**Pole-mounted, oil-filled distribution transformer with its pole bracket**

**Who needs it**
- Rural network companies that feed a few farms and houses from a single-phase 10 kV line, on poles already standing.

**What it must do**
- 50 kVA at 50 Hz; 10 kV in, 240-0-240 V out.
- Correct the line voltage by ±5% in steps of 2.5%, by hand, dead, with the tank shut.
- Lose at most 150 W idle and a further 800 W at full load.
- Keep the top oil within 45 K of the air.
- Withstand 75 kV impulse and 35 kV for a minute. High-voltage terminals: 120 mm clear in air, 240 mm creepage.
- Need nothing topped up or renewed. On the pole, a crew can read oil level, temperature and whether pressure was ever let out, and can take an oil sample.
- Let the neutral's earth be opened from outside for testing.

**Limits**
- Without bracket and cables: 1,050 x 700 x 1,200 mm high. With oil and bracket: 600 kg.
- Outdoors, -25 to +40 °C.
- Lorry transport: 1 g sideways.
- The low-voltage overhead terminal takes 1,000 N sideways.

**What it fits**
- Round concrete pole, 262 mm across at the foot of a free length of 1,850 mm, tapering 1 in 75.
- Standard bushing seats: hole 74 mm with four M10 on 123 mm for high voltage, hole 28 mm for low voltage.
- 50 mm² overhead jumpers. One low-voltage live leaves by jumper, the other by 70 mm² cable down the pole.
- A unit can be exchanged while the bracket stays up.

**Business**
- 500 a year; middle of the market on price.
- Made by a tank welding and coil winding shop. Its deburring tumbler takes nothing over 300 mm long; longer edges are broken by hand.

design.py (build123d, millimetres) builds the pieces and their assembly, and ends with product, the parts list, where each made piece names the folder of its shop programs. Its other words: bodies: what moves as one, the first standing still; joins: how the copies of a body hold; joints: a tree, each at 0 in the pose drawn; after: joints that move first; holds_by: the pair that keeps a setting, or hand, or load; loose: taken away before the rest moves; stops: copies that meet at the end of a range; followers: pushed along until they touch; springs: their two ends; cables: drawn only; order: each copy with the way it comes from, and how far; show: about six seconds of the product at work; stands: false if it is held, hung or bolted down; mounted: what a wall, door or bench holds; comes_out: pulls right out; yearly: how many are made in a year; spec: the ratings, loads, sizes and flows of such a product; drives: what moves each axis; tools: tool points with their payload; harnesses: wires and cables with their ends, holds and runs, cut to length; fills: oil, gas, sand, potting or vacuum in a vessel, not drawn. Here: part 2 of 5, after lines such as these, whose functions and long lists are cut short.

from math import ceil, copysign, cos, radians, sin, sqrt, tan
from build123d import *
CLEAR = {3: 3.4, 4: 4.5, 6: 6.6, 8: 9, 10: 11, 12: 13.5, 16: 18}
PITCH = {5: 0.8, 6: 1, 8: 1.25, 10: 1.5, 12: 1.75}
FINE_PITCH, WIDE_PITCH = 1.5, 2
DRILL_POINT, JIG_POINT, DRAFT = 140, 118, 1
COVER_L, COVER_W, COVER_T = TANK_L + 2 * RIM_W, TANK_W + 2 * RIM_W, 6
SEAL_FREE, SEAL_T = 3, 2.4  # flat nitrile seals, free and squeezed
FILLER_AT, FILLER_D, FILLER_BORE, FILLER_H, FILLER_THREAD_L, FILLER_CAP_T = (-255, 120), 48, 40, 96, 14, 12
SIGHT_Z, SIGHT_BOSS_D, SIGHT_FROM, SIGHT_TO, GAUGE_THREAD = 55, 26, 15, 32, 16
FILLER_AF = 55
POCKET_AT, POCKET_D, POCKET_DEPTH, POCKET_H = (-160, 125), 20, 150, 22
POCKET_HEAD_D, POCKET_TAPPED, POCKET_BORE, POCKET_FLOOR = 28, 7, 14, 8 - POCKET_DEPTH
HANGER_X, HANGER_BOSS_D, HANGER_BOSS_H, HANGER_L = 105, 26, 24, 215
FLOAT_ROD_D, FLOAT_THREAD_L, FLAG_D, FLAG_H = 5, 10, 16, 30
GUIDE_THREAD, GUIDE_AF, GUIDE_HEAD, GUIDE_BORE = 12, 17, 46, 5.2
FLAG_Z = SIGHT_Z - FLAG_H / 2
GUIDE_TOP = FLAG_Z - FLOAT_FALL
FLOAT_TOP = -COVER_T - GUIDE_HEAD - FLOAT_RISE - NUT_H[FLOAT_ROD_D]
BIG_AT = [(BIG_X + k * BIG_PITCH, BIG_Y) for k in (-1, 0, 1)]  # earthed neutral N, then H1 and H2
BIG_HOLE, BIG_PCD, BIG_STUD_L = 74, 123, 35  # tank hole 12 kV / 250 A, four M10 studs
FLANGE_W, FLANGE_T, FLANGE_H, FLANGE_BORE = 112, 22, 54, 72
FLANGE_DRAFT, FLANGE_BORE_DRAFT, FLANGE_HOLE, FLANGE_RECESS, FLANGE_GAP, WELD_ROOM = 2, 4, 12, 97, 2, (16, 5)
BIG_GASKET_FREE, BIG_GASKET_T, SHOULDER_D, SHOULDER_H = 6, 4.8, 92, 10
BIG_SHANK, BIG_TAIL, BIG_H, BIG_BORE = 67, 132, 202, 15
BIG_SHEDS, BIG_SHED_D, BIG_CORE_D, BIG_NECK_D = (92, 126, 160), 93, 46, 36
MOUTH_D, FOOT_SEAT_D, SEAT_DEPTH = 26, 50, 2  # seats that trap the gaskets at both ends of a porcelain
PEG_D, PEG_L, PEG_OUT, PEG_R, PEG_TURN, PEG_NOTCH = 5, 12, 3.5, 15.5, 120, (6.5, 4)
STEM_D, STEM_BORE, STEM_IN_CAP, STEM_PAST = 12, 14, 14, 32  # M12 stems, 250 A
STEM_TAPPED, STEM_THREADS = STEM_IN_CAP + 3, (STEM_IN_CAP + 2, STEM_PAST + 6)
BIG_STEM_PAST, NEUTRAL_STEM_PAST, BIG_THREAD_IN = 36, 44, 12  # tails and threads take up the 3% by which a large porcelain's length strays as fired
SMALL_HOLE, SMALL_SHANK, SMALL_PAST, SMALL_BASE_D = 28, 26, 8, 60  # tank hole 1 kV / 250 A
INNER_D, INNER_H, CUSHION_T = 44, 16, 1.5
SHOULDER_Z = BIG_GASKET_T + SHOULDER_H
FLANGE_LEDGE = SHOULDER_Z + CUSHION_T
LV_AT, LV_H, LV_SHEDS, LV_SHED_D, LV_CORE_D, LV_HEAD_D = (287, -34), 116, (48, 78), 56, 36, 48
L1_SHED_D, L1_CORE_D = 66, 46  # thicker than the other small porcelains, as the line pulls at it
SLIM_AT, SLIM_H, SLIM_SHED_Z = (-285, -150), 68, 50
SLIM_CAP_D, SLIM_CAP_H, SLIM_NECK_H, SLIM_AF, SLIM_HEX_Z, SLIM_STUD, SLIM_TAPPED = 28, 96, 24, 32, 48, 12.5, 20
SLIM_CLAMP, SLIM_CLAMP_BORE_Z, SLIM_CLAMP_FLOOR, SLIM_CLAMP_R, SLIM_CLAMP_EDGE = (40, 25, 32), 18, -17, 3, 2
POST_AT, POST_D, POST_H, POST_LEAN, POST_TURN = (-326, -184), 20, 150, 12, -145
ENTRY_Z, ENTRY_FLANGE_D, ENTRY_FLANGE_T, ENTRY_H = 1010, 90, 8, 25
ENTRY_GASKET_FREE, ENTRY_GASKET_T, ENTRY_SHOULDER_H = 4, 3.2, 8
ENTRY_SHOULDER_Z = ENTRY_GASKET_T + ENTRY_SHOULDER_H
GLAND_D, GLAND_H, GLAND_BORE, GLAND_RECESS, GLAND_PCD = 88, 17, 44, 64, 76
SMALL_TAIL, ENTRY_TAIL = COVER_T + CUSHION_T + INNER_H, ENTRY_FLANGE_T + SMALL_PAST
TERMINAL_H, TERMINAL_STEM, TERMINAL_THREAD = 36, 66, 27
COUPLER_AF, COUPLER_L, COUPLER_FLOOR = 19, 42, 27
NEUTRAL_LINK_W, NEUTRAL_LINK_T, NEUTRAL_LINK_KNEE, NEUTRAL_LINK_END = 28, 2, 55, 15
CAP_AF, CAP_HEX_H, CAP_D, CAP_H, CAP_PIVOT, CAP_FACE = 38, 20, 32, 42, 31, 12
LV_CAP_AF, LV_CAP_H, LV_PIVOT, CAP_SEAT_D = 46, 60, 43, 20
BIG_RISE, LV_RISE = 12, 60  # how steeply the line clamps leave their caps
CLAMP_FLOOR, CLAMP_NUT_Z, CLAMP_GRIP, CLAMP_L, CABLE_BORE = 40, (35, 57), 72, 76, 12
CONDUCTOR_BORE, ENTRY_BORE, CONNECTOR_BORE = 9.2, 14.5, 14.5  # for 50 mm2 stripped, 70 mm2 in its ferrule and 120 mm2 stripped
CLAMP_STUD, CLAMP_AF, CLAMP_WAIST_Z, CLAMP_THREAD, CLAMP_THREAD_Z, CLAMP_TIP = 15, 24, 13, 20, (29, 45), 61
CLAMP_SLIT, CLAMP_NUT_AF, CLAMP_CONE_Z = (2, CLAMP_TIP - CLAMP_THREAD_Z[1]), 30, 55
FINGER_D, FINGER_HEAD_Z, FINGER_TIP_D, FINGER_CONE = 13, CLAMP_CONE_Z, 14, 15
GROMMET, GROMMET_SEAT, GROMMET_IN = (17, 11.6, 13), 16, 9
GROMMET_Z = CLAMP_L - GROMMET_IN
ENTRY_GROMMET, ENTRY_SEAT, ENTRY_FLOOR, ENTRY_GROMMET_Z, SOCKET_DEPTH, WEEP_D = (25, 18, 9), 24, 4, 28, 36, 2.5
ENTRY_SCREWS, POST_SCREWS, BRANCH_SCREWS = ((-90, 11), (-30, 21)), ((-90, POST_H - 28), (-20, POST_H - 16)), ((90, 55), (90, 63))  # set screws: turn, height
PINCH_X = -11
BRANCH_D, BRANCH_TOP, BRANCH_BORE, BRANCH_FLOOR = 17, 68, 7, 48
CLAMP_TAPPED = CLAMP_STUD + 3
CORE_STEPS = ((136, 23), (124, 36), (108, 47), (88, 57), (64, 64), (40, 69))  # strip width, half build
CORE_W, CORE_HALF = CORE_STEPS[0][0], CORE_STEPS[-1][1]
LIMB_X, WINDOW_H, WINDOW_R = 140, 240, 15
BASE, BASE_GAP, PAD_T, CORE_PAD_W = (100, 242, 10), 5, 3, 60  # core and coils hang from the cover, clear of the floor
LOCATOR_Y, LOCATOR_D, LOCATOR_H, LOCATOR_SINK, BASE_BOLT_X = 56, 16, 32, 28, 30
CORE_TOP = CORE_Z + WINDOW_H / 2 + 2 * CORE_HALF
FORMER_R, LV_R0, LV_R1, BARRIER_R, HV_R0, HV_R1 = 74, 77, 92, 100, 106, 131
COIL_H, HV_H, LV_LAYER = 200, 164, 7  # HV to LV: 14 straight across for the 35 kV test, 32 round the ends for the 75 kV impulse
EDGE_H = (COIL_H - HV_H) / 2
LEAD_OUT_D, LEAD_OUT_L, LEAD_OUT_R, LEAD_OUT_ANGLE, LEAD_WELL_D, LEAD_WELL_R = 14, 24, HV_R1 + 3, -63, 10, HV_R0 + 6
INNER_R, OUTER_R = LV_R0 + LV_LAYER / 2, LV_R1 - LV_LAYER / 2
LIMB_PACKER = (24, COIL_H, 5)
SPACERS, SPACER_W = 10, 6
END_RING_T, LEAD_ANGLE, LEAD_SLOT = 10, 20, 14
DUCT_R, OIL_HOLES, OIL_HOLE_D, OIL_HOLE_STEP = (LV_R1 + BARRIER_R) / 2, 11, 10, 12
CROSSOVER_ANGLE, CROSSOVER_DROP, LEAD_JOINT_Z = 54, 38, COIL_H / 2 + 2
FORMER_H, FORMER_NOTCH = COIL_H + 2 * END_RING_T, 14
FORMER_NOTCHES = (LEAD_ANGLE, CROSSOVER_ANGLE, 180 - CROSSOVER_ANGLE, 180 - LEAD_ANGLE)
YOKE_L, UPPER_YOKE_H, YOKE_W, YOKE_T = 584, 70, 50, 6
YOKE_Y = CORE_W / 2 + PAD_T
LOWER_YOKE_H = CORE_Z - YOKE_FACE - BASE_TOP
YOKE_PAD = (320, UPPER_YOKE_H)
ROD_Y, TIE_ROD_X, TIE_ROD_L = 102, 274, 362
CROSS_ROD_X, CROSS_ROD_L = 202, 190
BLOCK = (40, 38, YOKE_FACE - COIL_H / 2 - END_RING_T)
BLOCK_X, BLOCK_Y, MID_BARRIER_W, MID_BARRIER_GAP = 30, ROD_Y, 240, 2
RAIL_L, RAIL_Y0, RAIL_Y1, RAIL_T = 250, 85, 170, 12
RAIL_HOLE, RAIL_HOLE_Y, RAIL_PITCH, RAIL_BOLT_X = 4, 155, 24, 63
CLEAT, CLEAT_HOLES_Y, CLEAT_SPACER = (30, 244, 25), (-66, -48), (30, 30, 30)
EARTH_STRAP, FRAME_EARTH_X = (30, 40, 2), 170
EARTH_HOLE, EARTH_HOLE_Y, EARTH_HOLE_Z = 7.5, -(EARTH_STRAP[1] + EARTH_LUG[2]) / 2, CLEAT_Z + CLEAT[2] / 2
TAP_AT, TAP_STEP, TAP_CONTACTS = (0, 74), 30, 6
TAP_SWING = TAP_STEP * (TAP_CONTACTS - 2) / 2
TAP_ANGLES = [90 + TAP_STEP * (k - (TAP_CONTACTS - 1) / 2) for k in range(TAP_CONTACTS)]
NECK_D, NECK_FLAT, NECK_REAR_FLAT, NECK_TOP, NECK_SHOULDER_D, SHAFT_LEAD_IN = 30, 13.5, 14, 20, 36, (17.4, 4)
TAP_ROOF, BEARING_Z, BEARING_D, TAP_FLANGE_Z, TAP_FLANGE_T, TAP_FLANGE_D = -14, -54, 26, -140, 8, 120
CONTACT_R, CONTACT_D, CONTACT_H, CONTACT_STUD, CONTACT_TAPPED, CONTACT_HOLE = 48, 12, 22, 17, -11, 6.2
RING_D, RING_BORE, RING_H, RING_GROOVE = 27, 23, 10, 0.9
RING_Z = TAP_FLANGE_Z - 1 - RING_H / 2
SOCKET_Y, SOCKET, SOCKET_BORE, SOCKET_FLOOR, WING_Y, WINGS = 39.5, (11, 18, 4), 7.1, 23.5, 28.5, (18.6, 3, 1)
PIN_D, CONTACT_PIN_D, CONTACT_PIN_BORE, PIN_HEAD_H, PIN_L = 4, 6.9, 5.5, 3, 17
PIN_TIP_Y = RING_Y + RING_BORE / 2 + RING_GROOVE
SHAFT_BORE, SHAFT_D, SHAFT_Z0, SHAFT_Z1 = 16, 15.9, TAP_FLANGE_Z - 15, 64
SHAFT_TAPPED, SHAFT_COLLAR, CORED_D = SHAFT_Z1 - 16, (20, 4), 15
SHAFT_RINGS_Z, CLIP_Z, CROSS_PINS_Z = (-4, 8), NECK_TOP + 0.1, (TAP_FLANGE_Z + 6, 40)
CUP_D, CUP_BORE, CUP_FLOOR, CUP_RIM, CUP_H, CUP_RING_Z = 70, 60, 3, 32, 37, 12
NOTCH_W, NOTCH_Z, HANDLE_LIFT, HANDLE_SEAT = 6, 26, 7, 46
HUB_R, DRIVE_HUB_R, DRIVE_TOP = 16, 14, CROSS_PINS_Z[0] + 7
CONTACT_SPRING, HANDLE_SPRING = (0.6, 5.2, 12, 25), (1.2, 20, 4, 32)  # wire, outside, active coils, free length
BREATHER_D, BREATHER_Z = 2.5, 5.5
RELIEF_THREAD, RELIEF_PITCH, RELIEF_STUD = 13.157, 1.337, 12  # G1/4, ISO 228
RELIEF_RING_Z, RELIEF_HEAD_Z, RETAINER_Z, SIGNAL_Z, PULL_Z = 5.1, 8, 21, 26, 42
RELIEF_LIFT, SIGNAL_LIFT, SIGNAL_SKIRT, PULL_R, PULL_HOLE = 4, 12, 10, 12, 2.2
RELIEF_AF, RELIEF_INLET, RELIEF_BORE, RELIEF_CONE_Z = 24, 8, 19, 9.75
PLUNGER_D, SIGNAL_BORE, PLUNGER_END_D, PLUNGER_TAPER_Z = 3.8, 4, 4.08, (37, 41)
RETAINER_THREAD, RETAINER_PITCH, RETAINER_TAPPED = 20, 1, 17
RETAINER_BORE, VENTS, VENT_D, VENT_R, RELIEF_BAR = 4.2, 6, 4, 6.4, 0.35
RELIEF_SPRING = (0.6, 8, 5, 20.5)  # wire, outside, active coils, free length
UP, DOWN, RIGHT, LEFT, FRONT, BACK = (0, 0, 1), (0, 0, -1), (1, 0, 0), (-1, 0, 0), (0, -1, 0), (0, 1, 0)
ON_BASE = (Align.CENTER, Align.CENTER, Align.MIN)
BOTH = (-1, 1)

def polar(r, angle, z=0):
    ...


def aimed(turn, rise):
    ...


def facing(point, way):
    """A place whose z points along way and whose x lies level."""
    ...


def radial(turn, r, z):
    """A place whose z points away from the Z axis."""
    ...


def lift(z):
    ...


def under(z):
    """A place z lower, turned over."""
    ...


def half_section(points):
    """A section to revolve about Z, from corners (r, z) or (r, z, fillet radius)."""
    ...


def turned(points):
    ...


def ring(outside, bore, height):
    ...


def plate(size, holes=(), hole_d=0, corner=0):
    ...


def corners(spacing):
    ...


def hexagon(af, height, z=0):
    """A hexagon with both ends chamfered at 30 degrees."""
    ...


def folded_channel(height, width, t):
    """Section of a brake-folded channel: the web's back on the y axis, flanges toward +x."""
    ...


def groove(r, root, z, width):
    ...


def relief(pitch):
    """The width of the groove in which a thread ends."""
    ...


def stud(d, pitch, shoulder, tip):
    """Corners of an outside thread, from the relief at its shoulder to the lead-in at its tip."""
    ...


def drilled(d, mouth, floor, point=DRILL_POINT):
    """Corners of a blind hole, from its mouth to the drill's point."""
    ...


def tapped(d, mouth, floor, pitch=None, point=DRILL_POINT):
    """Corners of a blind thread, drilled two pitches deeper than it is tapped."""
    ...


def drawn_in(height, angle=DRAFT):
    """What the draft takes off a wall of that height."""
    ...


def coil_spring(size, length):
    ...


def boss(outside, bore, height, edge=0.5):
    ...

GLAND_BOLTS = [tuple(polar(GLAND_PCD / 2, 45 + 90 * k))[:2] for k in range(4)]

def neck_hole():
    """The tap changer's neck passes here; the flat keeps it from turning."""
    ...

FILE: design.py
def make_filler_cap():
    """M48 x 2 on the pipe; its origin is the face that presses the gasket, which lies in the thread's relief. It is tightened 0.3 turn past touching."""
    skirt, r, undercut = FILLER_THREAD_L + SEAL_T, FILLER_D / 2, relief(WIDE_PITCH)
    with BuildPart() as part:
        add(hexagon(FILLER_AF, skirt + FILLER_CAP_T, -skirt))
        revolve(half_section([(0, -skirt), (r, -skirt), (r, -undercut), (r + 0.5, -undercut), (r + 0.5, 0), (0, 0)]), Axis.Z, mode=Mode.SUBTRACT)
        Hole(RELIEF_THREAD / 2)
    return part.part


def make_filler_gasket():
    return ring(FILLER_D - 0.5, FILLER_BORE - 2, SEAL_FREE)


def make_float_guide():
    """Passes up through the cover into the filler pipe, where a nut holds it."""
    foot = -COVER_T - GUIDE_HEAD
    with BuildPart() as part:
        revolve(half_section([(0, -COVER_T), *stud(GUIDE_THREAD, PITCH[GUIDE_THREAD], -COVER_T, GUIDE_TOP), (0, GUIDE_TOP)]), Axis.Z)
        add(hexagon(GUIDE_AF, GUIDE_HEAD, foot))
        Hole(GUIDE_BORE / 2)
    return part.part


def make_float_rod():
    """M5 at both ends, into the float and the flag."""
    with BuildPart() as part:
        with Locations(lift(FLOAT_TOP - FLOAT_THREAD_L)):
            Cylinder(FLOAT_ROD_D / 2, FLAG_Z - FLOAT_TOP + 2 * FLOAT_THREAD_L, align=ON_BASE)
        chamfer(part.edges().filter_by(GeomType.CIRCLE), 0.6)
    return part.part


def make_level_flag():
    """It stands behind the sight glass, and sinks out of view before the oil falls to the HV contacts."""
    r = FLAG_D / 2
    return turned([(0, FLAG_H), (r, FLAG_H, 1), (r, 0, 1), *tapped(FLOAT_ROD_D, 0, FLOAT_THREAD_L + 2)])


def make_thermometer_pocket():
    with BuildPart() as part:
        revolve(half_section([(0, -POCKET_DEPTH), (POCKET_D / 2, -POCKET_DEPTH, 2), (POCKET_D / 2, 0), (POCKET_HEAD_D / 2, 0), (POCKET_HEAD_D / 2, POCKET_H, 0.5), (0, POCKET_H)]), Axis.Z)
        for bore in (tapped(GAUGE_THREAD, POCKET_H, POCKET_TAPPED, FINE_PITCH), drilled(POCKET_BORE, POCKET_H, POCKET_FLOOR)):
            revolve(half_section([(0, POCKET_H), *bore]), Axis.Z, mode=Mode.SUBTRACT)
    return part.part


def make_earth_post():
    """Its foot is mitred, so that it leans out toward the loop; a grommet shuts the socket, and a weep hole drains it."""
    r, floor = POST_D / 2, POST_H - SOCKET_DEPTH
    with BuildPart() as part:
        revolve(half_section([(0, -5), (r, -5), (r, POST_H), (GROMMET_SEAT / 2, POST_H), (GROMMET_SEAT / 2, POST_H - GROMMET_IN), *drilled(CONDUCTOR_BORE, POST_H - GROMMET_IN, floor)]), Axis.Z)
        split(bisect_by=Plane((0, 0, 0), z_dir=aimed(180, 90 - POST_LEAN)))
        with Locations([radial(turn, r, z) for turn, z in POST_SCREWS]):
            Hole(3, r)
        with Locations(radial(0, r, floor)):
            Hole(WEEP_D / 2, r)
    return part.part


# ================================================================ Relief valve
def make_relief_valve_body():
    inlet, r, major = RELIEF_INLET / 2, RELIEF_BORE / 2, RETAINER_THREAD / 2
    with BuildPart() as part:
        revolve(half_section([(0, SIGNAL_Z), (11.5, SIGNAL_Z), (11.5, 0), *stud(RELIEF_THREAD, RELIEF_PITCH, 0, -RELIEF_STUD), (0, -RELIEF_STUD)]), Axis.Z)
        add(hexagon(RELIEF_AF, 12))
        revolve(half_section([(0, -RELIEF_STUD), (inlet, -RELIEF_STUD), (inlet, 1.5), (r, RELIEF_CONE_Z), (r, RETAINER_TAPPED), (major, RETAINER_TAPPED),
                              (major, SIGNAL_Z), (0, SIGNAL_Z)]), Axis.Z, mode=Mode.SUBTRACT)
    return part.part


def make_relief_plunger():
    """The shoulder ends its lift; the signal cap's reamed bore jams on the taper of the stem."""
    stop, thin, thick = RETAINER_Z - RELIEF_LIFT, PLUNGER_D / 2, PLUNGER_END_D / 2
    with BuildPart() as part:
        revolve(half_section([(0, 2.4), (4.2, 2.4), (5.1, 3.7), (5.1, RELIEF_RING_Z - 1), (4.5, RELIEF_RING_Z - 1), (4.5, RELIEF_RING_Z + 1), (7, RELIEF_RING_Z + 1), (7, RELIEF_HEAD_Z),
                              (3, RELIEF_HEAD_Z), (3, stop), (thin, stop), *zip((thin, thick), PLUNGER_TAPER_Z), (thick, PULL_Z + 3), (0, PULL_Z + 3)]), Axis.Z)
        with Locations(facing((0, 0, PULL_Z), RIGHT)):
            Hole(PULL_HOLE / 2)
    return part.part


def make_relief_retainer():
    """M20 x 1 in the body; a pin spanner in its vents sets the opening pressure, 4.7 kPa a turn."""
    with BuildPart() as part:
        add(boss(RETAINER_THREAD, RETAINER_BORE, SIGNAL_Z - RETAINER_Z))
        with PolarLocations(VENT_R, VENTS):
            Hole(VENT_D / 2)
    return part.part


def make_relief_spring():
    """It presses with 4.2 N, which about 35 kPa lifts."""
    return coil_spring(RELIEF_SPRING, RETAINER_Z - RELIEF_HEAD_Z)


def signal_cap_hollow():
    return turned([(0, -SIGNAL_SKIRT), (12, -SIGNAL_SKIRT), (11.8, 0, 0.3), (1.8, 0), (1.75, 3), (0, 3)])


def signal_cap_moulding():
    with BuildPart() as part:
        revolve(half_section([(0, -SIGNAL_SKIRT), (13.5, -SIGNAL_SKIRT), (13.3, 1.5, 1), (3.6, 1.5, 0.5), (3.5, 3), (0, 3)]), Axis.Z)
        add(signal_cap_hollow(), mode=Mode.SUBTRACT)
    return part.part


def make_signal_cap():
    with BuildPart() as part:
        add(signal_cap_moulding())
        Hole(SIGNAL_BORE / 2)
    return part.part


# ================================================================ Bushings and terminals
def sheds(core_d, shed_d, heights, droop, rise):
    """Corners of weather sheds, from the lowest up; they droop, so that rain drips off their rims."""
    return [corner for z in heights for corner in ((core_d / 2, z, 3), (shed_d / 2, z - droop, 2), (shed_d / 2, z - droop + 7, 5), (core_d / 2, z + rise, 4))]


def mouth(neck_d, seat, bore=STEM_BORE):
    """Corners of a porcelain's top: the cap's gasket lies in the step, and the rim limits its squeeze."""
    return [(neck_d / 2, seat + SEAT_DEPTH, 1.5), (MOUTH_D / 2, seat + SEAT_DEPTH), (MOUTH_D / 2, seat), (bore / 2, seat)]


def notched(porcelain, seat):
    """The notch in the mouth takes the cap's peg, so that the line's pull can't turn the terminal."""
    d, depth = PEG_NOTCH
    notch = turned([(0, 0), *drilled(d, 0, -depth, JIG_POINT)])
    with BuildPart() as part:
        add(porcelain)
        with Locations(polar(PEG_R, PEG_TURN, seat + SEAT_DEPTH)):
            add(notch, mode=Mode.SUBTRACT)
    return part.part


def large_porcelain_as_fired(stock=0):
    """stock: what is left under the shoulder for grinding."""
    collar, body, seat = FLANGE_BORE / 2 + 2, sheds(BIG_CORE_D, BIG_SHED_D, BIG_SHEDS, 6, 15)[:-1], BIG_GASKET_T - stock
    return turned([(BIG_BORE / 2, -BIG_TAIL), (20, -BIG_TAIL, 3), (BIG_SHANK / 2, -20, 10), (BIG_SHANK / 2, seat), (SHOULDER_D / 2, seat), (SHOULDER_D / 2, SHOULDER_Z, 1.5),
                   (BIG_SHANK / 2, SHOULDER_Z, 3), (BIG_SHANK / 2, FLANGE_H + 2, 1.5), (collar, FLANGE_H + 2, 1), (collar, FLANGE_H + 7, 4),
                   (BIG_CORE_D / 2, FLANGE_H + 14, 4), *body, (BIG_NECK_D / 2, BIG_SHEDS[-1] + 19, 6), *mouth(BIG_NECK_D, BIG_H, BIG_BORE)])


def make_large_porcelain():
    """Its ground shoulder seals on the flat gasket. The bore's conducting glaze runs out under the stem's washer, so that the gas round the stem has no field."""
    return notched(large_porcelain_as_fired(), BIG_H)


def flange_bore(z):
    """The die's core shuts on the cavity along this cone, so it leans more than the edges of the square."""
    return FLANGE_BORE / 2 + drawn_in(FLANGE_H - z, FLANGE_BORE_DRAFT), z


def flange_casting(stock=0):
    """The half on the +y side; stock: what is left under it for facing."""
    with BuildPart() as part:
        with BuildSketch():
            RectangleRounded(FLANGE_W, FLANGE_W, 12)
        extrude(amount=FLANGE_T, taper=FLANGE_DRAFT)
        revolve(half_section([(0, 0), (50, 0), (50, FLANGE_T), (40.5 + drawn_in(FLANGE_H - FLANGE_T, 5), FLANGE_T, 5), (40.5, FLANGE_H, 2), (0, FLANGE_H)]), Axis.Z)
        split(bisect_by=Plane((0, FLANGE_GAP / 2, 0), z_dir=aimed(90, -FLANGE_DRAFT)))
        if stock:
            extrude(part.faces().sort_by(Axis.Z)[0], amount=stock, taper=FLANGE_DRAFT)
        revolve(half_section([(0, -stock), flange_bore(-stock), flange_bore(FLANGE_H), (0, FLANGE_H)]), Axis.Z, mode=Mode.SUBTRACT)
    return part.part


def make_flange_half():
    """A pair clamps the porcelain's shoulder, and limits the gasket's squeeze as it lands on the cover; the counterbores clear the studs' weld collars."""
    with BuildPart() as part:
        add(flange_casting())
        Cylinder(FLANGE_RECESS / 2, FLANGE_LEDGE, align=ON_BASE, mode=Mode.SUBTRACT)
        with PolarLocations(BIG_PCD / 2, 2, 45, 180):
            Hole(FLANGE_HOLE / 2)
            Cylinder(WELD_ROOM[0] / 2, WELD_ROOM[1], align=ON_BASE, mode=Mode.SUBTRACT)
    return part.part


def make_flange_cushion():
    """One is stuck into each flange half, which goes on from the side."""
    with BuildPart() as part:
        add(ring(SHOULDER_D, BIG_HOLE, CUSHION_T))
        split(bisect_by=Plane((0, FLANGE_GAP / 2, 0), z_dir=BACK))
    return part.part


def make_flange_gasket():
    return ring(SHOULDER_D, BIG_SHANK + 3, BIG_GASKET_FREE)


def make_entry_gasket():
    return ring(SMALL_BASE_D - 4, SMALL_SHANK + 1, ENTRY_GASKET_FREE)


def make_entry_cushion():
    return ring(GLAND_RECESS - 0.2, GLAND_BORE, CUSHION_T)


def make_entry_gland():
    """It clamps the side bushing from outside, and limits the gasket's squeeze as it lands on the flange."""
    r, ledge = GLAND_D / 2, ENTRY_SHOULDER_Z + CUSHION_T
    with BuildPart() as part:
        revolve(half_section([(GLAND_RECESS / 2, 0), (r, 0), (r, GLAND_H, 0.5), (GLAND_BORE / 2, GLAND_H), (GLAND_BORE / 2, ledge), (GLAND_RECESS / 2, ledge)]), Axis.Z)
        with Locations(GLAND_BOLTS):
            Hole(CLEAR[6] / 2)
    return part.part


def make_cap_gasket():
    return ring(MOUTH_D - 3.5, STEM_D, SEAL_FREE)


def make_small_gasket():
    return ring(FOOT_SEAT_D - 6, SMALL_SHANK + 1, SEAL_FREE)


def make_cushion_washer():
    return ring(INNER_D, SMALL_SHANK + 1, CUSHION_T)


def small_foot(core_d=LV_CORE_D):
    """Corners of a small porcelain's shank, which passes the cover, of the gasket's groove round it, and of its base."""
    return [(STEM_BORE / 2, -COVER_T - SMALL_PAST), (SMALL_SHANK / 2, -COVER_T - SMALL_PAST, 1), (SMALL_SHANK / 2, SEAL_T), (FOOT_SEAT_D / 2, SEAL_T), (FOOT_SEAT_D / 2, SEAL_T - SEAT_DEPTH),
            (SMALL_BASE_D / 2, SEAL_T - SEAT_DEPTH, 1.5), (SMALL_BASE_D / 2, 18, 5), (core_d / 2, 28, 4)]


def small_porcelain_as_fired():
    return turned([*small_foot(L1_CORE_D), *sheds(L1_CORE_D, L1_SHED_D, LV_SHEDS, 3, 10), (L1_CORE_D / 2, LV_H - 18, 1.5), (LV_HEAD_D / 2, LV_H - 16, 3), *mouth(LV_HEAD_D, LV_H)])


def make_small_porcelain():
    return notched(small_porcelain_as_fired(), LV_H)


def make_slim_porcelain():
    return turned([*small_foot(), *sheds(LV_CORE_D, LV_SHED_D, [SLIM_SHED_Z], 3, 10), *mouth(LV_CORE_D, SLIM_H)])


def entry_porcelain_as_fired(stock=0):
    seat = ENTRY_GASKET_T - stock
    return turned([(STEM_BORE / 2, -ENTRY_TAIL), (SMALL_SHANK / 2, -ENTRY_TAIL, 1), (SMALL_SHANK / 2, seat), (SMALL_BASE_D / 2, seat), (SMALL_BASE_D / 2, ENTRY_SHOULDER_Z, 1.5),
                   (LV_CORE_D / 2, ENTRY_SHOULDER_Z, 3), *mouth(LV_CORE_D, ENTRY_H)])


def make_entry_porcelain():
    return notched(entry_porcelain_as_fired(), ENTRY_H)


def make_inner_porcelain():
    return turned([(SMALL_HOLE / 2, 0), (INNER_D / 2, 0, 1), (INNER_D / 2, INNER_H, 5), (STEM_BORE / 2, INNER_H), (STEM_BORE / 2, SMALL_PAST), (SMALL_HOLE / 2, SMALL_PAST)])


def stem(top, tail, past=STEM_PAST):
    """An M12 stem from inside the cap to past the nuts in the oil."""
    z0, z1 = -tail - past, top + SEAL_T + STEM_IN_CAP
    with BuildPart() as part:
        with Locations(lift(z0)):
            Cylinder(STEM_D / 2, z1 - z0, align=ON_BASE)
        chamfer(part.edges().filter_by(GeomType.CIRCLE), 1.2)
    return part.part


def make_large_stem():
    return stem(BIG_H, BIG_TAIL, BIG_STEM_PAST)


def make_neutral_stem():
    """Longer than the HV stems, as it carries the neutral link and two lugs."""
    return stem(BIG_H, BIG_TAIL, NEUTRAL_STEM_PAST)


def make_small_stem():
    return stem(LV_H, SMALL_TAIL)


def make_slim_stem():
    return stem(SLIM_H, SMALL_TAIL)


def make_lead_coupler():
    """Brazed on the L2 lead. After tanking it is drawn out of the entry tube, and locked against the nut on the terminal's stem in the open."""
    with BuildPart() as part:
        add(hexagon(COUPLER_AF, COUPLER_L))
        add(blind_thread(STEM_D, 0, STEM_TAPPED), mode=Mode.SUBTRACT)
        revolve(half_section([(0, COUPLER_L), *drilled(CONDUCTOR_BORE, COUPLER_L, COUPLER_FLOOR)]), Axis.Z, mode=Mode.SUBTRACT)
    return part.part


NEUTRAL_LINK_WAY = Vector(SLIM_AT) - Vector(BIG_AT[0])


def make_neutral_link():
    """A cranked strip from the neutral's stem, at the origin, to the slim bushing's; its width lies along Z."""
    half, rise = NEUTRAL_LINK_T / 2, BIG_TAIL - SMALL_TAIL
    with BuildPart() as part:
        with BuildSketch() as section:
            edges = [[(-NEUTRAL_LINK_END, s * half), (NEUTRAL_LINK_KNEE - s * half, s * half), (NEUTRAL_LINK_KNEE - s * half, rise + s * half),
                      (NEUTRAL_LINK_WAY.length + NEUTRAL_LINK_END, rise + s * half)] for s in BOTH]
            Polygon(*edges[0], *edges[1][::-1], align=None)
            for bends, radius in (((edges[0][1], edges[1][2]), 2 * NEUTRAL_LINK_T), ((edges[1][1], edges[0][2]), NEUTRAL_LINK_T)):
                fillet([section.vertices().sort_by_distance(bend)[0] for bend in bends], radius)
        extrude(amount=NEUTRAL_LINK_W / 2, both=True)
        with Locations([facing((x, 0, 0), BACK) for x in (0, NEUTRAL_LINK_WAY.length)]):
            Hole(CLEAR[12] / 2)
    return part.part


def cap_port(rise, pivot):
    """Where a line clamp seats on its cap."""
    return facing(Vector(0, 0, pivot) + aimed(0, rise) * CAP_FACE, aimed(0, rise))


BIG_PORT, LV_PORT = cap_port(BIG_RISE, CAP_PIVOT), cap_port(LV_RISE, LV_PIVOT)
SLIM_MOUTH = facing((SLIM_CLAMP[0] / 2, 0, SLIM_CLAMP_BORE_Z), RIGHT)


def blind_thread(d, mouth, floor, point=DRILL_POINT):
    return turned([(0, mouth), *tapped(d, mouth, floor, point=point)])


def terminal_cap(height=CAP_H, af=CAP_AF):
    with BuildPart() as part:
        revolve(half_section([(0, 0), (CAP_D / 2, 0), (CAP_D / 2, height, 5), (0, height)]), Axis.Z)
        add(hexagon(af, CAP_HEX_H))
        add(blind_thread(STEM_D, 0, STEM_TAPPED), mode=Mode.SUBTRACT)
    return part.part


def pegged_cap(height=CAP_H, af=CAP_AF):
    hole = turned([(0, 0), *drilled(PEG_D, 0, PEG_L - PEG_OUT, JIG_POINT)])
    with BuildPart() as part:
        add(terminal_cap(height, af))
        with Locations(polar(PEG_R, PEG_TURN)):
            add(hole, mode=Mode.SUBTRACT)
    return part.part


def make_large_cap():
    with BuildPart() as part:
        add(pegged_cap())
        port = blind_thread(STEM_D, 0, -CLAMP_TAPPED)
        with Locations(BIG_PORT):
            Cylinder(CAP_SEAT_D / 2, CAP_FACE, align=ON_BASE, mode=Mode.SUBTRACT)
            add(port, mode=Mode.SUBTRACT)
    return part.part


def make_branch_cap():
    """H1's cap has a socket with two set screws and a weep hole for the arrester lead."""
    with BuildPart() as part:
        add(make_large_cap())
        revolve(half_section([(0, CAP_H), (BRANCH_D / 2, CAP_H), (BRANCH_D / 2, BRANCH_TOP, 1), *drilled(BRANCH_BORE, BRANCH_TOP, BRANCH_FLOOR)]), Axis.Z)
        with Locations([radial(turn, BRANCH_D / 2, z) for turn, z in BRANCH_SCREWS]):
            Hole(2.5, BRANCH_D / 2)
        with Locations(radial(-90, BRANCH_D / 2, BRANCH_FLOOR + 1)):
            Hole(WEEP_D / 2, BRANCH_D / 2)
    return part.part


def make_small_cap():
    with BuildPart() as part:
        add(pegged_cap(LV_CAP_H, LV_CAP_AF))
        split(bisect_by=Plane(LV_PORT), keep=Keep.BOTTOM)
        add(LV_PORT * blind_thread(STEM_D, 0, -CLAMP_TAPPED), mode=Mode.SUBTRACT)
    return part.part


def make_entry_terminal():
    """Stem and cable socket in one piece, pegged to the porcelain; two locked screws hold the conductor's ferrule."""
    r = STEM_D / 2
    peg = turned([(0, 0), *drilled(PEG_D, 0, PEG_L - PEG_OUT, JIG_POINT)])
    with BuildPart() as part:
        revolve(half_section([(0, -TERMINAL_STEM), (r - 1.2, -TERMINAL_STEM), (r, 1.2 - TERMINAL_STEM), (r, 0), (0, 0)]), Axis.Z)
        add(hexagon(CAP_AF, TERMINAL_H))
        with Locations(lift(TERMINAL_H)):
            CounterBoreHole(ENTRY_BORE / 2, ENTRY_SEAT / 2, TERMINAL_H - ENTRY_GROMMET_Z, TERMINAL_H - ENTRY_FLOOR)
        with Locations([radial(turn, CAP_AF / 2, z) for turn, z in ENTRY_SCREWS]):
            Hole(4, CAP_AF / 2)
        with Locations(polar(PEG_R, PEG_TURN)):
            add(peg, mode=Mode.SUBTRACT)
    return part.part


def make_entry_grommet():
    return ring(*ENTRY_GROMMET)


def clamp_cone(z):
    """A corner of the cone by which the nut closes the line clamp."""
    return FINGER_TIP_D / 2 + drawn_in(CLAMP_TIP - z, FINGER_CONE), z


def make_line_clamp():
    """M12 into the cap. Held by its hexagon, the greased nut on M20 x 1.5 is tightened to 25 N m; 3.5 of travel close the four fingers from 9.2 to 7.3."""
    shoulder, tip = CLAMP_THREAD_Z
    with BuildPart() as part:
        revolve(half_section([(0, -CLAMP_STUD), *stud(STEM_D, PITCH[STEM_D], 0, -CLAMP_STUD)[::-1], (9.5, 0), (9.5, shoulder), *stud(CLAMP_THREAD, FINE_PITCH, shoulder, tip),
                              (FINGER_D / 2, tip), (FINGER_D / 2, FINGER_HEAD_Z), clamp_cone(FINGER_HEAD_Z), clamp_cone(CLAMP_TIP), *drilled(CONDUCTOR_BORE, CLAMP_TIP, CLAMP_FLOOR)]), Axis.Z)
        add(hexagon(CLAMP_AF, shoulder - CLAMP_WAIST_Z, CLAMP_WAIST_Z))
        with Locations(under(-CLAMP_TIP)), PolarLocations(0, 2, angular_range=180):
            Box(CLAMP_SLIT[0], CLAMP_AF, CLAMP_SLIT[1], align=ON_BASE, mode=Mode.SUBTRACT)
    return part.part


def make_line_clamp_nut():
    (foot, top), r, undercut, throat = CLAMP_NUT_Z, CLAMP_THREAD / 2, CLAMP_CONE_Z - relief(FINE_PITCH), CLAMP_TIP + 3.5
    with BuildPart() as part:
        add(hexagon(CLAMP_NUT_AF, top - foot, foot))
        revolve(half_section([(0, top), (12, top), (10, top + 4), (10, CLAMP_L, 1), (0, CLAMP_L)]), Axis.Z)
        revolve(half_section([(0, foot), (r, foot), (r, undercut), (r + 0.25, undercut), (r + 0.25, CLAMP_CONE_Z), clamp_cone(CLAMP_CONE_Z), clamp_cone(throat),
                              (CABLE_BORE / 2, throat), (CABLE_BORE / 2, GROMMET_Z), (GROMMET_SEAT / 2, GROMMET_Z), (GROMMET_SEAT / 2, CLAMP_L), (0, CLAMP_L)]), Axis.Z, mode=Mode.SUBTRACT)
    return part.part


def make_clamp_grommet():
    """Pressed into the nut's tail; it keeps rain out of the clamp and the cable off the brass."""
    return ring(*GROMMET)


def make_slim_cap():
    r, neck = SLIM_CAP_D / 2, SLIM_CAP_H + SLIM_NECK_H
    with BuildPart() as part:
        revolve(half_section([(0, 0), (r + 1.5, 0, 0.5), (r + 1.5, 8), (r, 10), (r, SLIM_HEX_Z + 24), (r - 2, SLIM_HEX_Z + 26), (r - 2, SLIM_CAP_H - 6), (7.5, SLIM_CAP_H), (7.5, neck),
                              *stud(10, PITCH[10], neck, neck + SLIM_STUD), (0, neck + SLIM_STUD)]), Axis.Z)
        add(hexagon(SLIM_AF, 12, SLIM_HEX_Z))
        add(blind_thread(STEM_D, 0, STEM_TAPPED), mode=Mode.SUBTRACT)
    return part.part


def make_slim_clamp():
    with BuildPart() as part:
        with BuildSketch(Plane.YZ):
            RectangleRounded(*SLIM_CLAMP[1:], SLIM_CLAMP_R, align=(Align.CENTER, Align.MIN))
        extrude(amount=SLIM_CLAMP[0] / 2, both=True)
        chamfer(part.faces().filter_by(Axis.X).edges(), SLIM_CLAMP_EDGE)
        add(blind_thread(10, 0, SLIM_TAPPED, JIG_POINT), mode=Mode.SUBTRACT)
        with Locations(facing((SLIM_CLAMP_FLOOR, 0, SLIM_CLAMP_BORE_Z), RIGHT)):
            Cylinder(CONDUCTOR_BORE / 2, SLIM_CLAMP[0], align=ON_BASE, mode=Mode.SUBTRACT)
        with Locations(SLIM_MOUTH):
            Hole(GROMMET_SEAT / 2, GROMMET_IN)
        with Locations((PINCH_X, 0, SLIM_CLAMP[2])):
            Hole(4, SLIM_CLAMP[2] - SLIM_CLAMP_BORE_Z)
    return part.part


# ================================================================ Core and coils
def make_core():
    """A jointless ring, wound from six widths of strip to a nearly round section."""
    with BuildPart() as part:
        for width, half in CORE_STEPS:
            with BuildSketch(Plane.XZ):
                for grow, mode in ((half, Mode.ADD), (-half, Mode.SUBTRACT)):
                    RectangleRounded(2 * (LIMB_X + grow), WINDOW_H + 2 * (CORE_HALF + grow), WINDOW_R + CORE_HALF + grow, mode=mode)
            extrude(amount=width / 2, both=True)
    return part.part


def make_former_half():
    """Two are glued together round a limb, 2 clear of its corners. The winder's split gear rings spin them by the notches, through which the LV leads leave afterwards."""
    with BuildPart() as part:
        revolve(half_section([(FORMER_R, -FORMER_H / 2), (LV_R0, -FORMER_H / 2), (LV_R0, FORMER_H / 2), (FORMER_R, FORMER_H / 2)]), Axis.Z, 180)
        with BuildSketch(Plane.XY.offset(-FORMER_H / 2), Plane.XY.offset(COIL_H / 2)):
            for angle in FORMER_NOTCHES:
                Polygon((0, 0), *[tuple(polar(LV_R1, angle + s * FORMER_NOTCH / 2))[:2] for s in BOTH], align=None)
        extrude(amount=END_RING_T, mode=Mode.SUBTRACT)
    return part.part


def make_limb_packer():
    """Driven in between the limb's widest step and the former once the coils are wound, so that they can't turn or shift."""
    return plate(LIMB_PACKER)


def make_inner_lv_coil():
    """One layer of 24 turns, three papered strips 7.5 x 2 in hand."""
    return ring(2 * (LV_R0 + LV_LAYER), 2 * LV_R0, COIL_H)


def make_layer_wrap():
    return ring(2 * (LV_R1 - LV_LAYER), 2 * (LV_R0 + LV_LAYER), COIL_H)


def make_outer_lv_coil():
    """The same again, wound with the same hand."""
    return ring(2 * LV_R1, 2 * (LV_R1 - LV_LAYER), COIL_H)


def make_duct_spacer():
    return plate((BARRIER_R - LV_R1, COIL_H, SPACER_W))


def make_coil_barrier():
    return ring(2 * HV_R0, 2 * BARRIER_R, COIL_H)


def make_hv_coil():
    """1050 turns of enamelled wire 1.7, in twelve layers with paper between."""
    return ring(2 * HV_R1, 2 * HV_R0, HV_H)


def make_lower_edge_collar():
    return ring(2 * HV_R1, 2 * HV_R0, EDGE_H)


def make_upper_edge_collar():
    """The line end comes up from the innermost layer in the well on +x, and leaves through the cross hole."""
    with BuildPart() as part:
        add(make_lower_edge_collar())
        with Locations(radial(0, HV_R1, EDGE_H / 2)):
            Hole(LEAD_OUT_D / 2, HV_R0)
        with Locations((LEAD_WELL_R, 0)):
            Hole(LEAD_WELL_D / 2, EDGE_H / 2)
    return part.part


def make_lead_out_sleeve():
    """It lies in the collar, and insulates the line end from the outer layers that it crosses."""
    return ring(LEAD_OUT_D - 0.1, RAIL_HOLE, LEAD_OUT_L)

def make_end_ring_half():
    """Oil passes through the holes into the duct; the slots let out the leads and the crossovers."""
    spread = (OIL_HOLES - 1) * OIL_HOLE_STEP
    with BuildPart() as part:
        with BuildSketch():
            Circle(HV_R1)
            Circle(LV_R0, mode=Mode.SUBTRACT)
            Rectangle(2 * HV_R1, HV_R1, align=(Align.CENTER, Align.MIN), mode=Mode.INTERSECT)
            with PolarLocations(DUCT_R, OIL_HOLES, 90 - spread / 2, spread, endpoint=True):
                Circle(OIL_HOLE_D / 2, mode=Mode.SUBTRACT)
            for reach, angle in ((OUTER_R, LEAD_ANGLE), (DUCT_R, CROSSOVER_ANGLE)):
                for side in BOTH:
                    SlotCenterToCenter(2 * reach, LEAD_SLOT, rotation=side * angle, mode=Mode.SUBTRACT)
        extrude(amount=END_RING_T)
    return part.part


def make_end_block():
    return plate(BLOCK)


def make_mid_barrier():
    """It stands on the lower yoke, clear of the upper one, in the slots between four pairs of end blocks."""
    return plate((MID_BARRIER_W, WINDOW_H - MID_BARRIER_GAP, PAD_T))


def make_yoke_pad():
    return plate((*YOKE_PAD, PAD_T))


def make_core_pad():
    return plate((BASE[0], CORE_PAD_W, PAD_T))


UPPER_YOKE_HOLES = ((1, HANGER_X, CLEAR[12]), (1, FRAME_EARTH_X, CLEAR[12]), (-1, RAIL_BOLT_X, CLEAR[8]))  # pairs of holes: flange, x, diameter
LOWER_YOKE_HOLES = ((1, BASE_BOLT_X, CLEAR[10]),)


def yoke_clamp(height, holes):
    """Web on y = 0 and flanges toward +y; the flange at -z faces the coils. The seats of all washers are left bare, so that rods and hangers earth it."""
    with BuildPart() as part:
        with BuildSketch(Plane.YZ):
            add(folded_channel(height, YOKE_W, YOKE_T))
        extrude(amount=YOKE_L / 2, both=True)
        with Locations([facing((s * CROSS_ROD_X, 0, 0), FRONT) for s in BOTH]):
            Hole(CLEAR[12] / 2)
        with Locations([(s * TIE_ROD_X, ROD_Y - YOKE_Y, 0) for s in BOTH]):
            Hole(CLEAR[12] / 2)
        for flange, x, d in holes:
            with Locations([(s * x, ROD_Y - YOKE_Y, flange * height / 2) for s in BOTH]):
                Hole(d / 2, YOKE_T)
    return part.part


def make_upper_yoke_clamp():
    return yoke_clamp(UPPER_YOKE_H, UPPER_YOKE_HOLES)


def make_lower_yoke_clamp():
    return yoke_clamp(LOWER_YOKE_H, LOWER_YOKE_HOLES)


def make_base_bar():
    """The countersinks lead it onto the locators, on which it slides: they keep the hanging core from swinging."""
    with BuildPart() as part:
        add(plate(BASE, corners((2 * BASE_BOLT_X, 2 * ROD_Y)), 10))
        with Locations([facing((0, s * LOCATOR_Y, 0), DOWN) for s in BOTH]):
            CounterSinkHole(CLEAR[LOCATOR_D] / 2, LOCATOR_SINK / 2, counter_sink_angle=90)
    return part.part


def make_lead_rail():
    """One on each flange of the upper yoke clamps keeps the HV leads 32 from earthed steel."""
    with BuildPart() as part:
        with BuildSketch():
            with Locations((0, RAIL_Y0)):
                RectangleRounded(RAIL_L, RAIL_Y1 - RAIL_Y0, 6, align=(Align.CENTER, Align.MIN))
            for x, d in ((HANGER_X, 12), (RAIL_BOLT_X, 8)):
                with Locations([(s * x, ROD_Y) for s in BOTH]):
                    Circle(CLEAR[d] / 2, mode=Mode.SUBTRACT)
            with Locations((0, RAIL_HOLE_Y)), GridLocations(RAIL_PITCH, 0, TAP_CONTACTS, 1):
                Circle(RAIL_HOLE / 2, mode=Mode.SUBTRACT)
        extrude(amount=RAIL_T)
    return part.part


def make_cleat_spacer():
    return plate(CLEAT_SPACER, [(0, 0)], CLEAR[12])


def make_lead_cleat():
    with BuildPart() as part:
        add(plate(CLEAT, [(0, s * ROD_Y) for s in BOTH], CLEAR[12]))
        with Locations([facing((0, y, CLEAT[2] / 2), RIGHT) for y in CLEAT_HOLES_Y]):
            Hole(CABLE_BORE / 2)
        with Locations(facing((0, EARTH_HOLE_Y, CLEAT[2] / 2), RIGHT)):
            Hole(EARTH_HOLE / 2)
    return part.part


def make_core_earth_strap():
    """Brazed on the outer turn; its upright leg takes the lug of the core's only earth lead."""
    width, foot, t = EARTH_STRAP
    hole_z = EARTH_HOLE_Z - CORE_TOP
    with BuildPart() as part:
        with BuildSketch(Plane.YZ):
            with Locations((foot / 2, 0)):
                RectangleRounded(2 * foot, 4 * hole_z, 2 * t, align=(Align.MAX, Align.MIN))
            offset(amount=-t, mode=Mode.SUBTRACT)
            Rectangle(foot, hole_z + width / 2, align=(Align.CENTER, Align.MIN), mode=Mode.INTERSECT)
        extrude(amount=width / 2, both=True)
        with Locations(facing((0, 0, hole_z), BACK)):
            Hole(CLEAR[12] / 2)
    return part.part


# ================================================================ Tap changer
def cored(z0, z1):
    """Corners of the shaft's bore as it is moulded, before it is drilled and reamed."""
    return [(CORED_D / 2, z0), (CORED_D / 2 - drawn_in(z1 - z0), z1), (0, z1)]


def tap_body_hollow():
    r = BEARING_D / 2
    return turned([(0, TAP_FLANGE_Z), (35, TAP_FLANGE_Z), (22, TAP_ROOF, 2), (r + drawn_in(TAP_ROOF - BEARING_Z), TAP_ROOF, 2), (r, BEARING_Z, 1), (SHAFT_LEAD_IN[0] / 2, BEARING_Z),
                   *cored(BEARING_Z + SHAFT_LEAD_IN[1], NECK_TOP - SHAFT_LEAD_IN[1])])


def neck_lead_in():
    """Both mouths of the shaft's bore open at 17 degrees to more than the O-rings' outside, ISO 3601-2."""
    d, depth = SHAFT_LEAD_IN
    return turned([(0, NECK_TOP - depth), (CORED_D / 2, NECK_TOP - depth), (d / 2, NECK_TOP), (0, NECK_TOP)])


def tap_body_moulding():
    """A bell that carries the contacts down in the oil; its neck is M30 x 2, with two unequal flats, and a shoulder that limits the gasket's squeeze."""
    top, seat = TAP_FLANGE_Z + TAP_FLANGE_T, -COVER_T - SEAL_T
    with BuildPart() as part:
        revolve(half_section([(0, TAP_FLANGE_Z), (TAP_FLANGE_D / 2, TAP_FLANGE_Z), (TAP_FLANGE_D / 2 - 0.3, top, 1), (40, top, 1.5), (27, seat),
                              (NECK_SHOULDER_D / 2 + 0.1, seat), (NECK_SHOULDER_D / 2, -COVER_T), (NECK_D / 2 + 0.1, -COVER_T),
                              (NECK_D / 2, 0), (NECK_D / 2, NECK_TOP - 1), (NECK_D / 2 - 1, NECK_TOP), (0, NECK_TOP)]), Axis.Z)
        with BuildSketch(Plane.YZ):
            lean = drawn_in(NECK_TOP + COVER_T)
            Polygon((-NECK_D, -COVER_T), (-NECK_FLAT, -COVER_T), (lean - NECK_FLAT, NECK_TOP), (-NECK_D, NECK_TOP), align=None)
            Polygon((NECK_REAR_FLAT, -COVER_T), (NECK_D, -COVER_T), (NECK_D, NECK_TOP), (NECK_REAR_FLAT - lean, NECK_TOP), align=None)
        extrude(amount=NECK_D / 2, both=True, mode=Mode.SUBTRACT)
        add([tap_body_hollow(), neck_lead_in()], mode=Mode.SUBTRACT)
    return part.part


def make_tap_body():
    with BuildPart() as part:
        add(tap_body_moulding())
        Hole(SHAFT_BORE / 2)
        with Locations([polar(CONTACT_R, a, TAP_FLANGE_Z) for a in TAP_ANGLES]):
            Hole(CONTACT_HOLE / 2, TAP_FLANGE_T)
    return part.part


def make_tap_gasket():
    return ring(50, NECK_SHOULDER_D + 0.2, SEAL_FREE)


def make_fixed_contact():
    """M6 up through the body's flange, tapped M5 below for the lead."""
    return turned([*tapped(5, -CONTACT_H, CONTACT_TAPPED)[::-1], (CONTACT_D / 2, -CONTACT_H, 0.8), (CONTACT_D / 2, 0), (3, 0), (3, CONTACT_STUD - 0.7), (2.3, CONTACT_STUD), (0, CONTACT_STUD)])


def make_tap_shaft():
    r, collar, collar_z = SHAFT_D / 2, SHAFT_COLLAR[0] / 2, BEARING_Z - SHAFT_COLLAR[1]
    with BuildPart() as part:
        revolve(half_section([(0, SHAFT_Z0), (r - 1, SHAFT_Z0), (r, SHAFT_Z0 + 1), (r, collar_z), (collar, collar_z), (collar, BEARING_Z - 0.1), (r, BEARING_Z - 0.1),
                              *(corner for z in SHAFT_RINGS_Z for corner in groove(r, 6, z, 3.2)), *groove(r, 6, CLIP_Z + 0.65, 1.35),
                              (r, SHAFT_Z1 - 1), (r - 1, SHAFT_Z1), *tapped(6, SHAFT_Z1, SHAFT_TAPPED)]), Axis.Z)
        with Locations([facing((0, 0, z), RIGHT) for z in CROSS_PINS_Z]):
            Hole(PIN_D / 2)
    return part.part


def drive_plate_hollow():
    return turned([(0, SHAFT_Z0), *cored(SHAFT_Z0, DRIVE_TOP)])


def socket_pin(length=SOCKET_Y - SOCKET_FLOOR):
    """The room for the contact pin and its spring."""
    with BuildPart() as part:
        with Locations(facing((0, SOCKET_FLOOR, RING_Z), BACK)):
            Cylinder(SOCKET_BORE / 2, length, align=ON_BASE)
    return part.part


def drive_plate_moulding():
    top = RING_Z - RING_H / 2
    with BuildPart() as part:
        revolve(half_section([(0, SHAFT_Z0), (40, SHAFT_Z0), (39.9, top), (DRIVE_HUB_R, top, 1.5), (DRIVE_HUB_R - drawn_in(DRIVE_TOP - top), DRIVE_TOP, 1), (0, DRIVE_TOP)]), Axis.Z)
        with BuildSketch(Plane.XY.offset(top)), Locations((0, SOCKET_Y)):
            RectangleRounded(*SOCKET, align=(Align.CENTER, Align.MAX))
        extrude(amount=RING_H, taper=0.6)
        with BuildSketch(Plane.XY.offset(top)), Locations((0, WING_Y)):
            RectangleRounded(*WINGS)
        extrude(amount=RING_H, taper=0.6)
        add([drive_plate_hollow(), socket_pin()], mode=Mode.SUBTRACT)
    return part.part


def make_drive_plate():
    """The disc carries the contact ring. Inside the ring, the socket guides the pin over 12.6, and its wings drive the ring round, so that the pin takes little side load."""
    with BuildPart() as part:
        add(drive_plate_moulding())
        with Locations(lift(DRIVE_TOP)):
            Hole(SHAFT_BORE / 2)
        with Locations(facing((0, 0, CROSS_PINS_Z[0]), RIGHT)):
            Hole(PIN_D / 2)
    return part.part


def make_contact_ring():
    """It floats round the drive plate's socket, so that it settles on both posts wherever the handle lies in its notch."""
    r = RING_BORE / 2
    return turned([(RING_D / 2, RING_H / 2, 0.8), (RING_D / 2, -RING_H / 2, 0.8), (r, -RING_H / 2), *groove(r, r + RING_GROOVE, 0, CONTACT_PIN_D + 0.3), (r, RING_H / 2)])


def make_contact_pin():
    """A hollow plunger with the spring inside; its domed head, at the origin, runs in the ring's groove."""
    r, bore = CONTACT_PIN_D / 2, CONTACT_PIN_BORE / 2
    return turned([(0, 0), (0.8, 0), (r, 0.55), (r, PIN_L, 0.3), (bore, PIN_L), (bore, PIN_HEAD_H), (0, PIN_HEAD_H)])


def make_contact_spring():
    """It presses with 9 N at rest, and 12 N over a contact."""
    return coil_spring(CONTACT_SPRING, PIN_TIP_Y - PIN_HEAD_H - SOCKET_FLOOR)


def cup_hole():
    """It fits both flats of the neck, one way round only, and so keeps the notches in line with the contacts."""
    with BuildSketch() as hole:
        add(neck_hole())
        with Locations((0, -NECK_FLAT)):
            Rectangle(CUP_D, NECK_FLAT + NECK_REAR_FLAT, align=(Align.CENTER, Align.MIN), mode=Mode.INTERSECT)
    return hole.sketch


def make_index_cup():
    """A notch for each tap; beyond the last ones the rim rises as end stops. The breather under the hood's skirt keeps trapped air from lifting the hood."""
    with BuildPart() as part:
        revolve(half_section([(0, 0), (CUP_D / 2, 0), *groove(CUP_D / 2, CUP_D / 2 - 2, CUP_RING_Z, 3.2), (CUP_D / 2, CUP_H - 2), (CUP_D / 2 - 0.7, CUP_H),
                              (CUP_BORE / 2, CUP_H), (CUP_BORE / 2, CUP_FLOOR, 1), (0, CUP_FLOOR)]), Axis.Z)
        extrude(cup_hole(), amount=CUP_FLOOR, mode=Mode.SUBTRACT)
        with BuildSketch(Plane.XY.offset(CUP_RIM)):
            Polygon((0, 0), *[tuple(polar(CUP_D, 90 + k * TAP_SWING))[:2] for k in (-1, 0, 1)], align=None)
        extrude(amount=CUP_H, mode=Mode.SUBTRACT)
        with Locations(lift(NOTCH_Z)), PolarLocations(CUP_BORE / 2, TAP_CONTACTS - 1, 90 - TAP_SWING, 2 * TAP_SWING, endpoint=True):
            Box(16, NOTCH_W, CUP_H, align=ON_BASE, mode=Mode.SUBTRACT)
        with Locations(facing((0, -CUP_D / 2, BREATHER_Z), FRONT)):
            Hole(BREATHER_D / 2, CUP_D - CUP_BORE)
    return part.part


def make_tap_nut():
    with BuildPart() as part:
        add(hexagon(CAP_AF, 12))
        Hole(NECK_D / 2)
    return part.part


def handle_slot():
    """The room for the cross pin, from the axis out toward +x."""
    with BuildPart() as part:
        with BuildSketch(Plane.YZ), Locations((0, CROSS_PINS_Z[1] - HANDLE_LIFT / 2)):
            SlotOverall(HANDLE_LIFT + PIN_D + 0.2, PIN_D + 0.2, rotation=90)
        extrude(amount=HUB_R + 1)
    return part.part


def tap_handle_hollow():
    return turned([(0, NOTCH_Z), *cored(NOTCH_Z, HANDLE_SEAT)])


def tap_handle_moulding():
    with BuildPart() as part:
        with BuildSketch(Plane.XY.offset(NOTCH_Z)) as grip:
            Circle(HUB_R)
            Rectangle(NOTCH_W - 0.3, CUP_BORE - 6)
            fillet(grip.vertices(), 2)
        extrude(amount=SHAFT_Z1 - NOTCH_Z, taper=DRAFT)
        with BuildSketch(Plane.XY.offset(NOTCH_Z)):
            Rectangle(NOTCH_W - 0.3, CUP_D / 2 - 1, align=(Align.CENTER, Align.MIN))
        extrude(amount=10, taper=DRAFT)
        revolve(half_section([(0, HANDLE_SEAT), (12.2, HANDLE_SEAT, 1), (12.2 + drawn_in(SHAFT_Z1 - HANDLE_SEAT), SHAFT_Z1), (0, SHAFT_Z1)]), Axis.Z, mode=Mode.SUBTRACT)
        add([tap_handle_hollow(), handle_slot(), Rot(0, 0, 180) * handle_slot()], mode=Mode.SUBTRACT)
    return part.part


def make_tap_handle():
    """Its blade lies in a notch; the slot on the cross pin carries the torque and ends the lift."""
    with BuildPart() as part:
        add(tap_handle_moulding())
        Hole(SHAFT_BORE / 2)
    return part.part


def make_handle_spring():
    """It presses with 10 N in the notch, and 14 N lifted."""
    return coil_spring(HANDLE_SPRING, SHAFT_Z1 - HANDLE_SEAT)
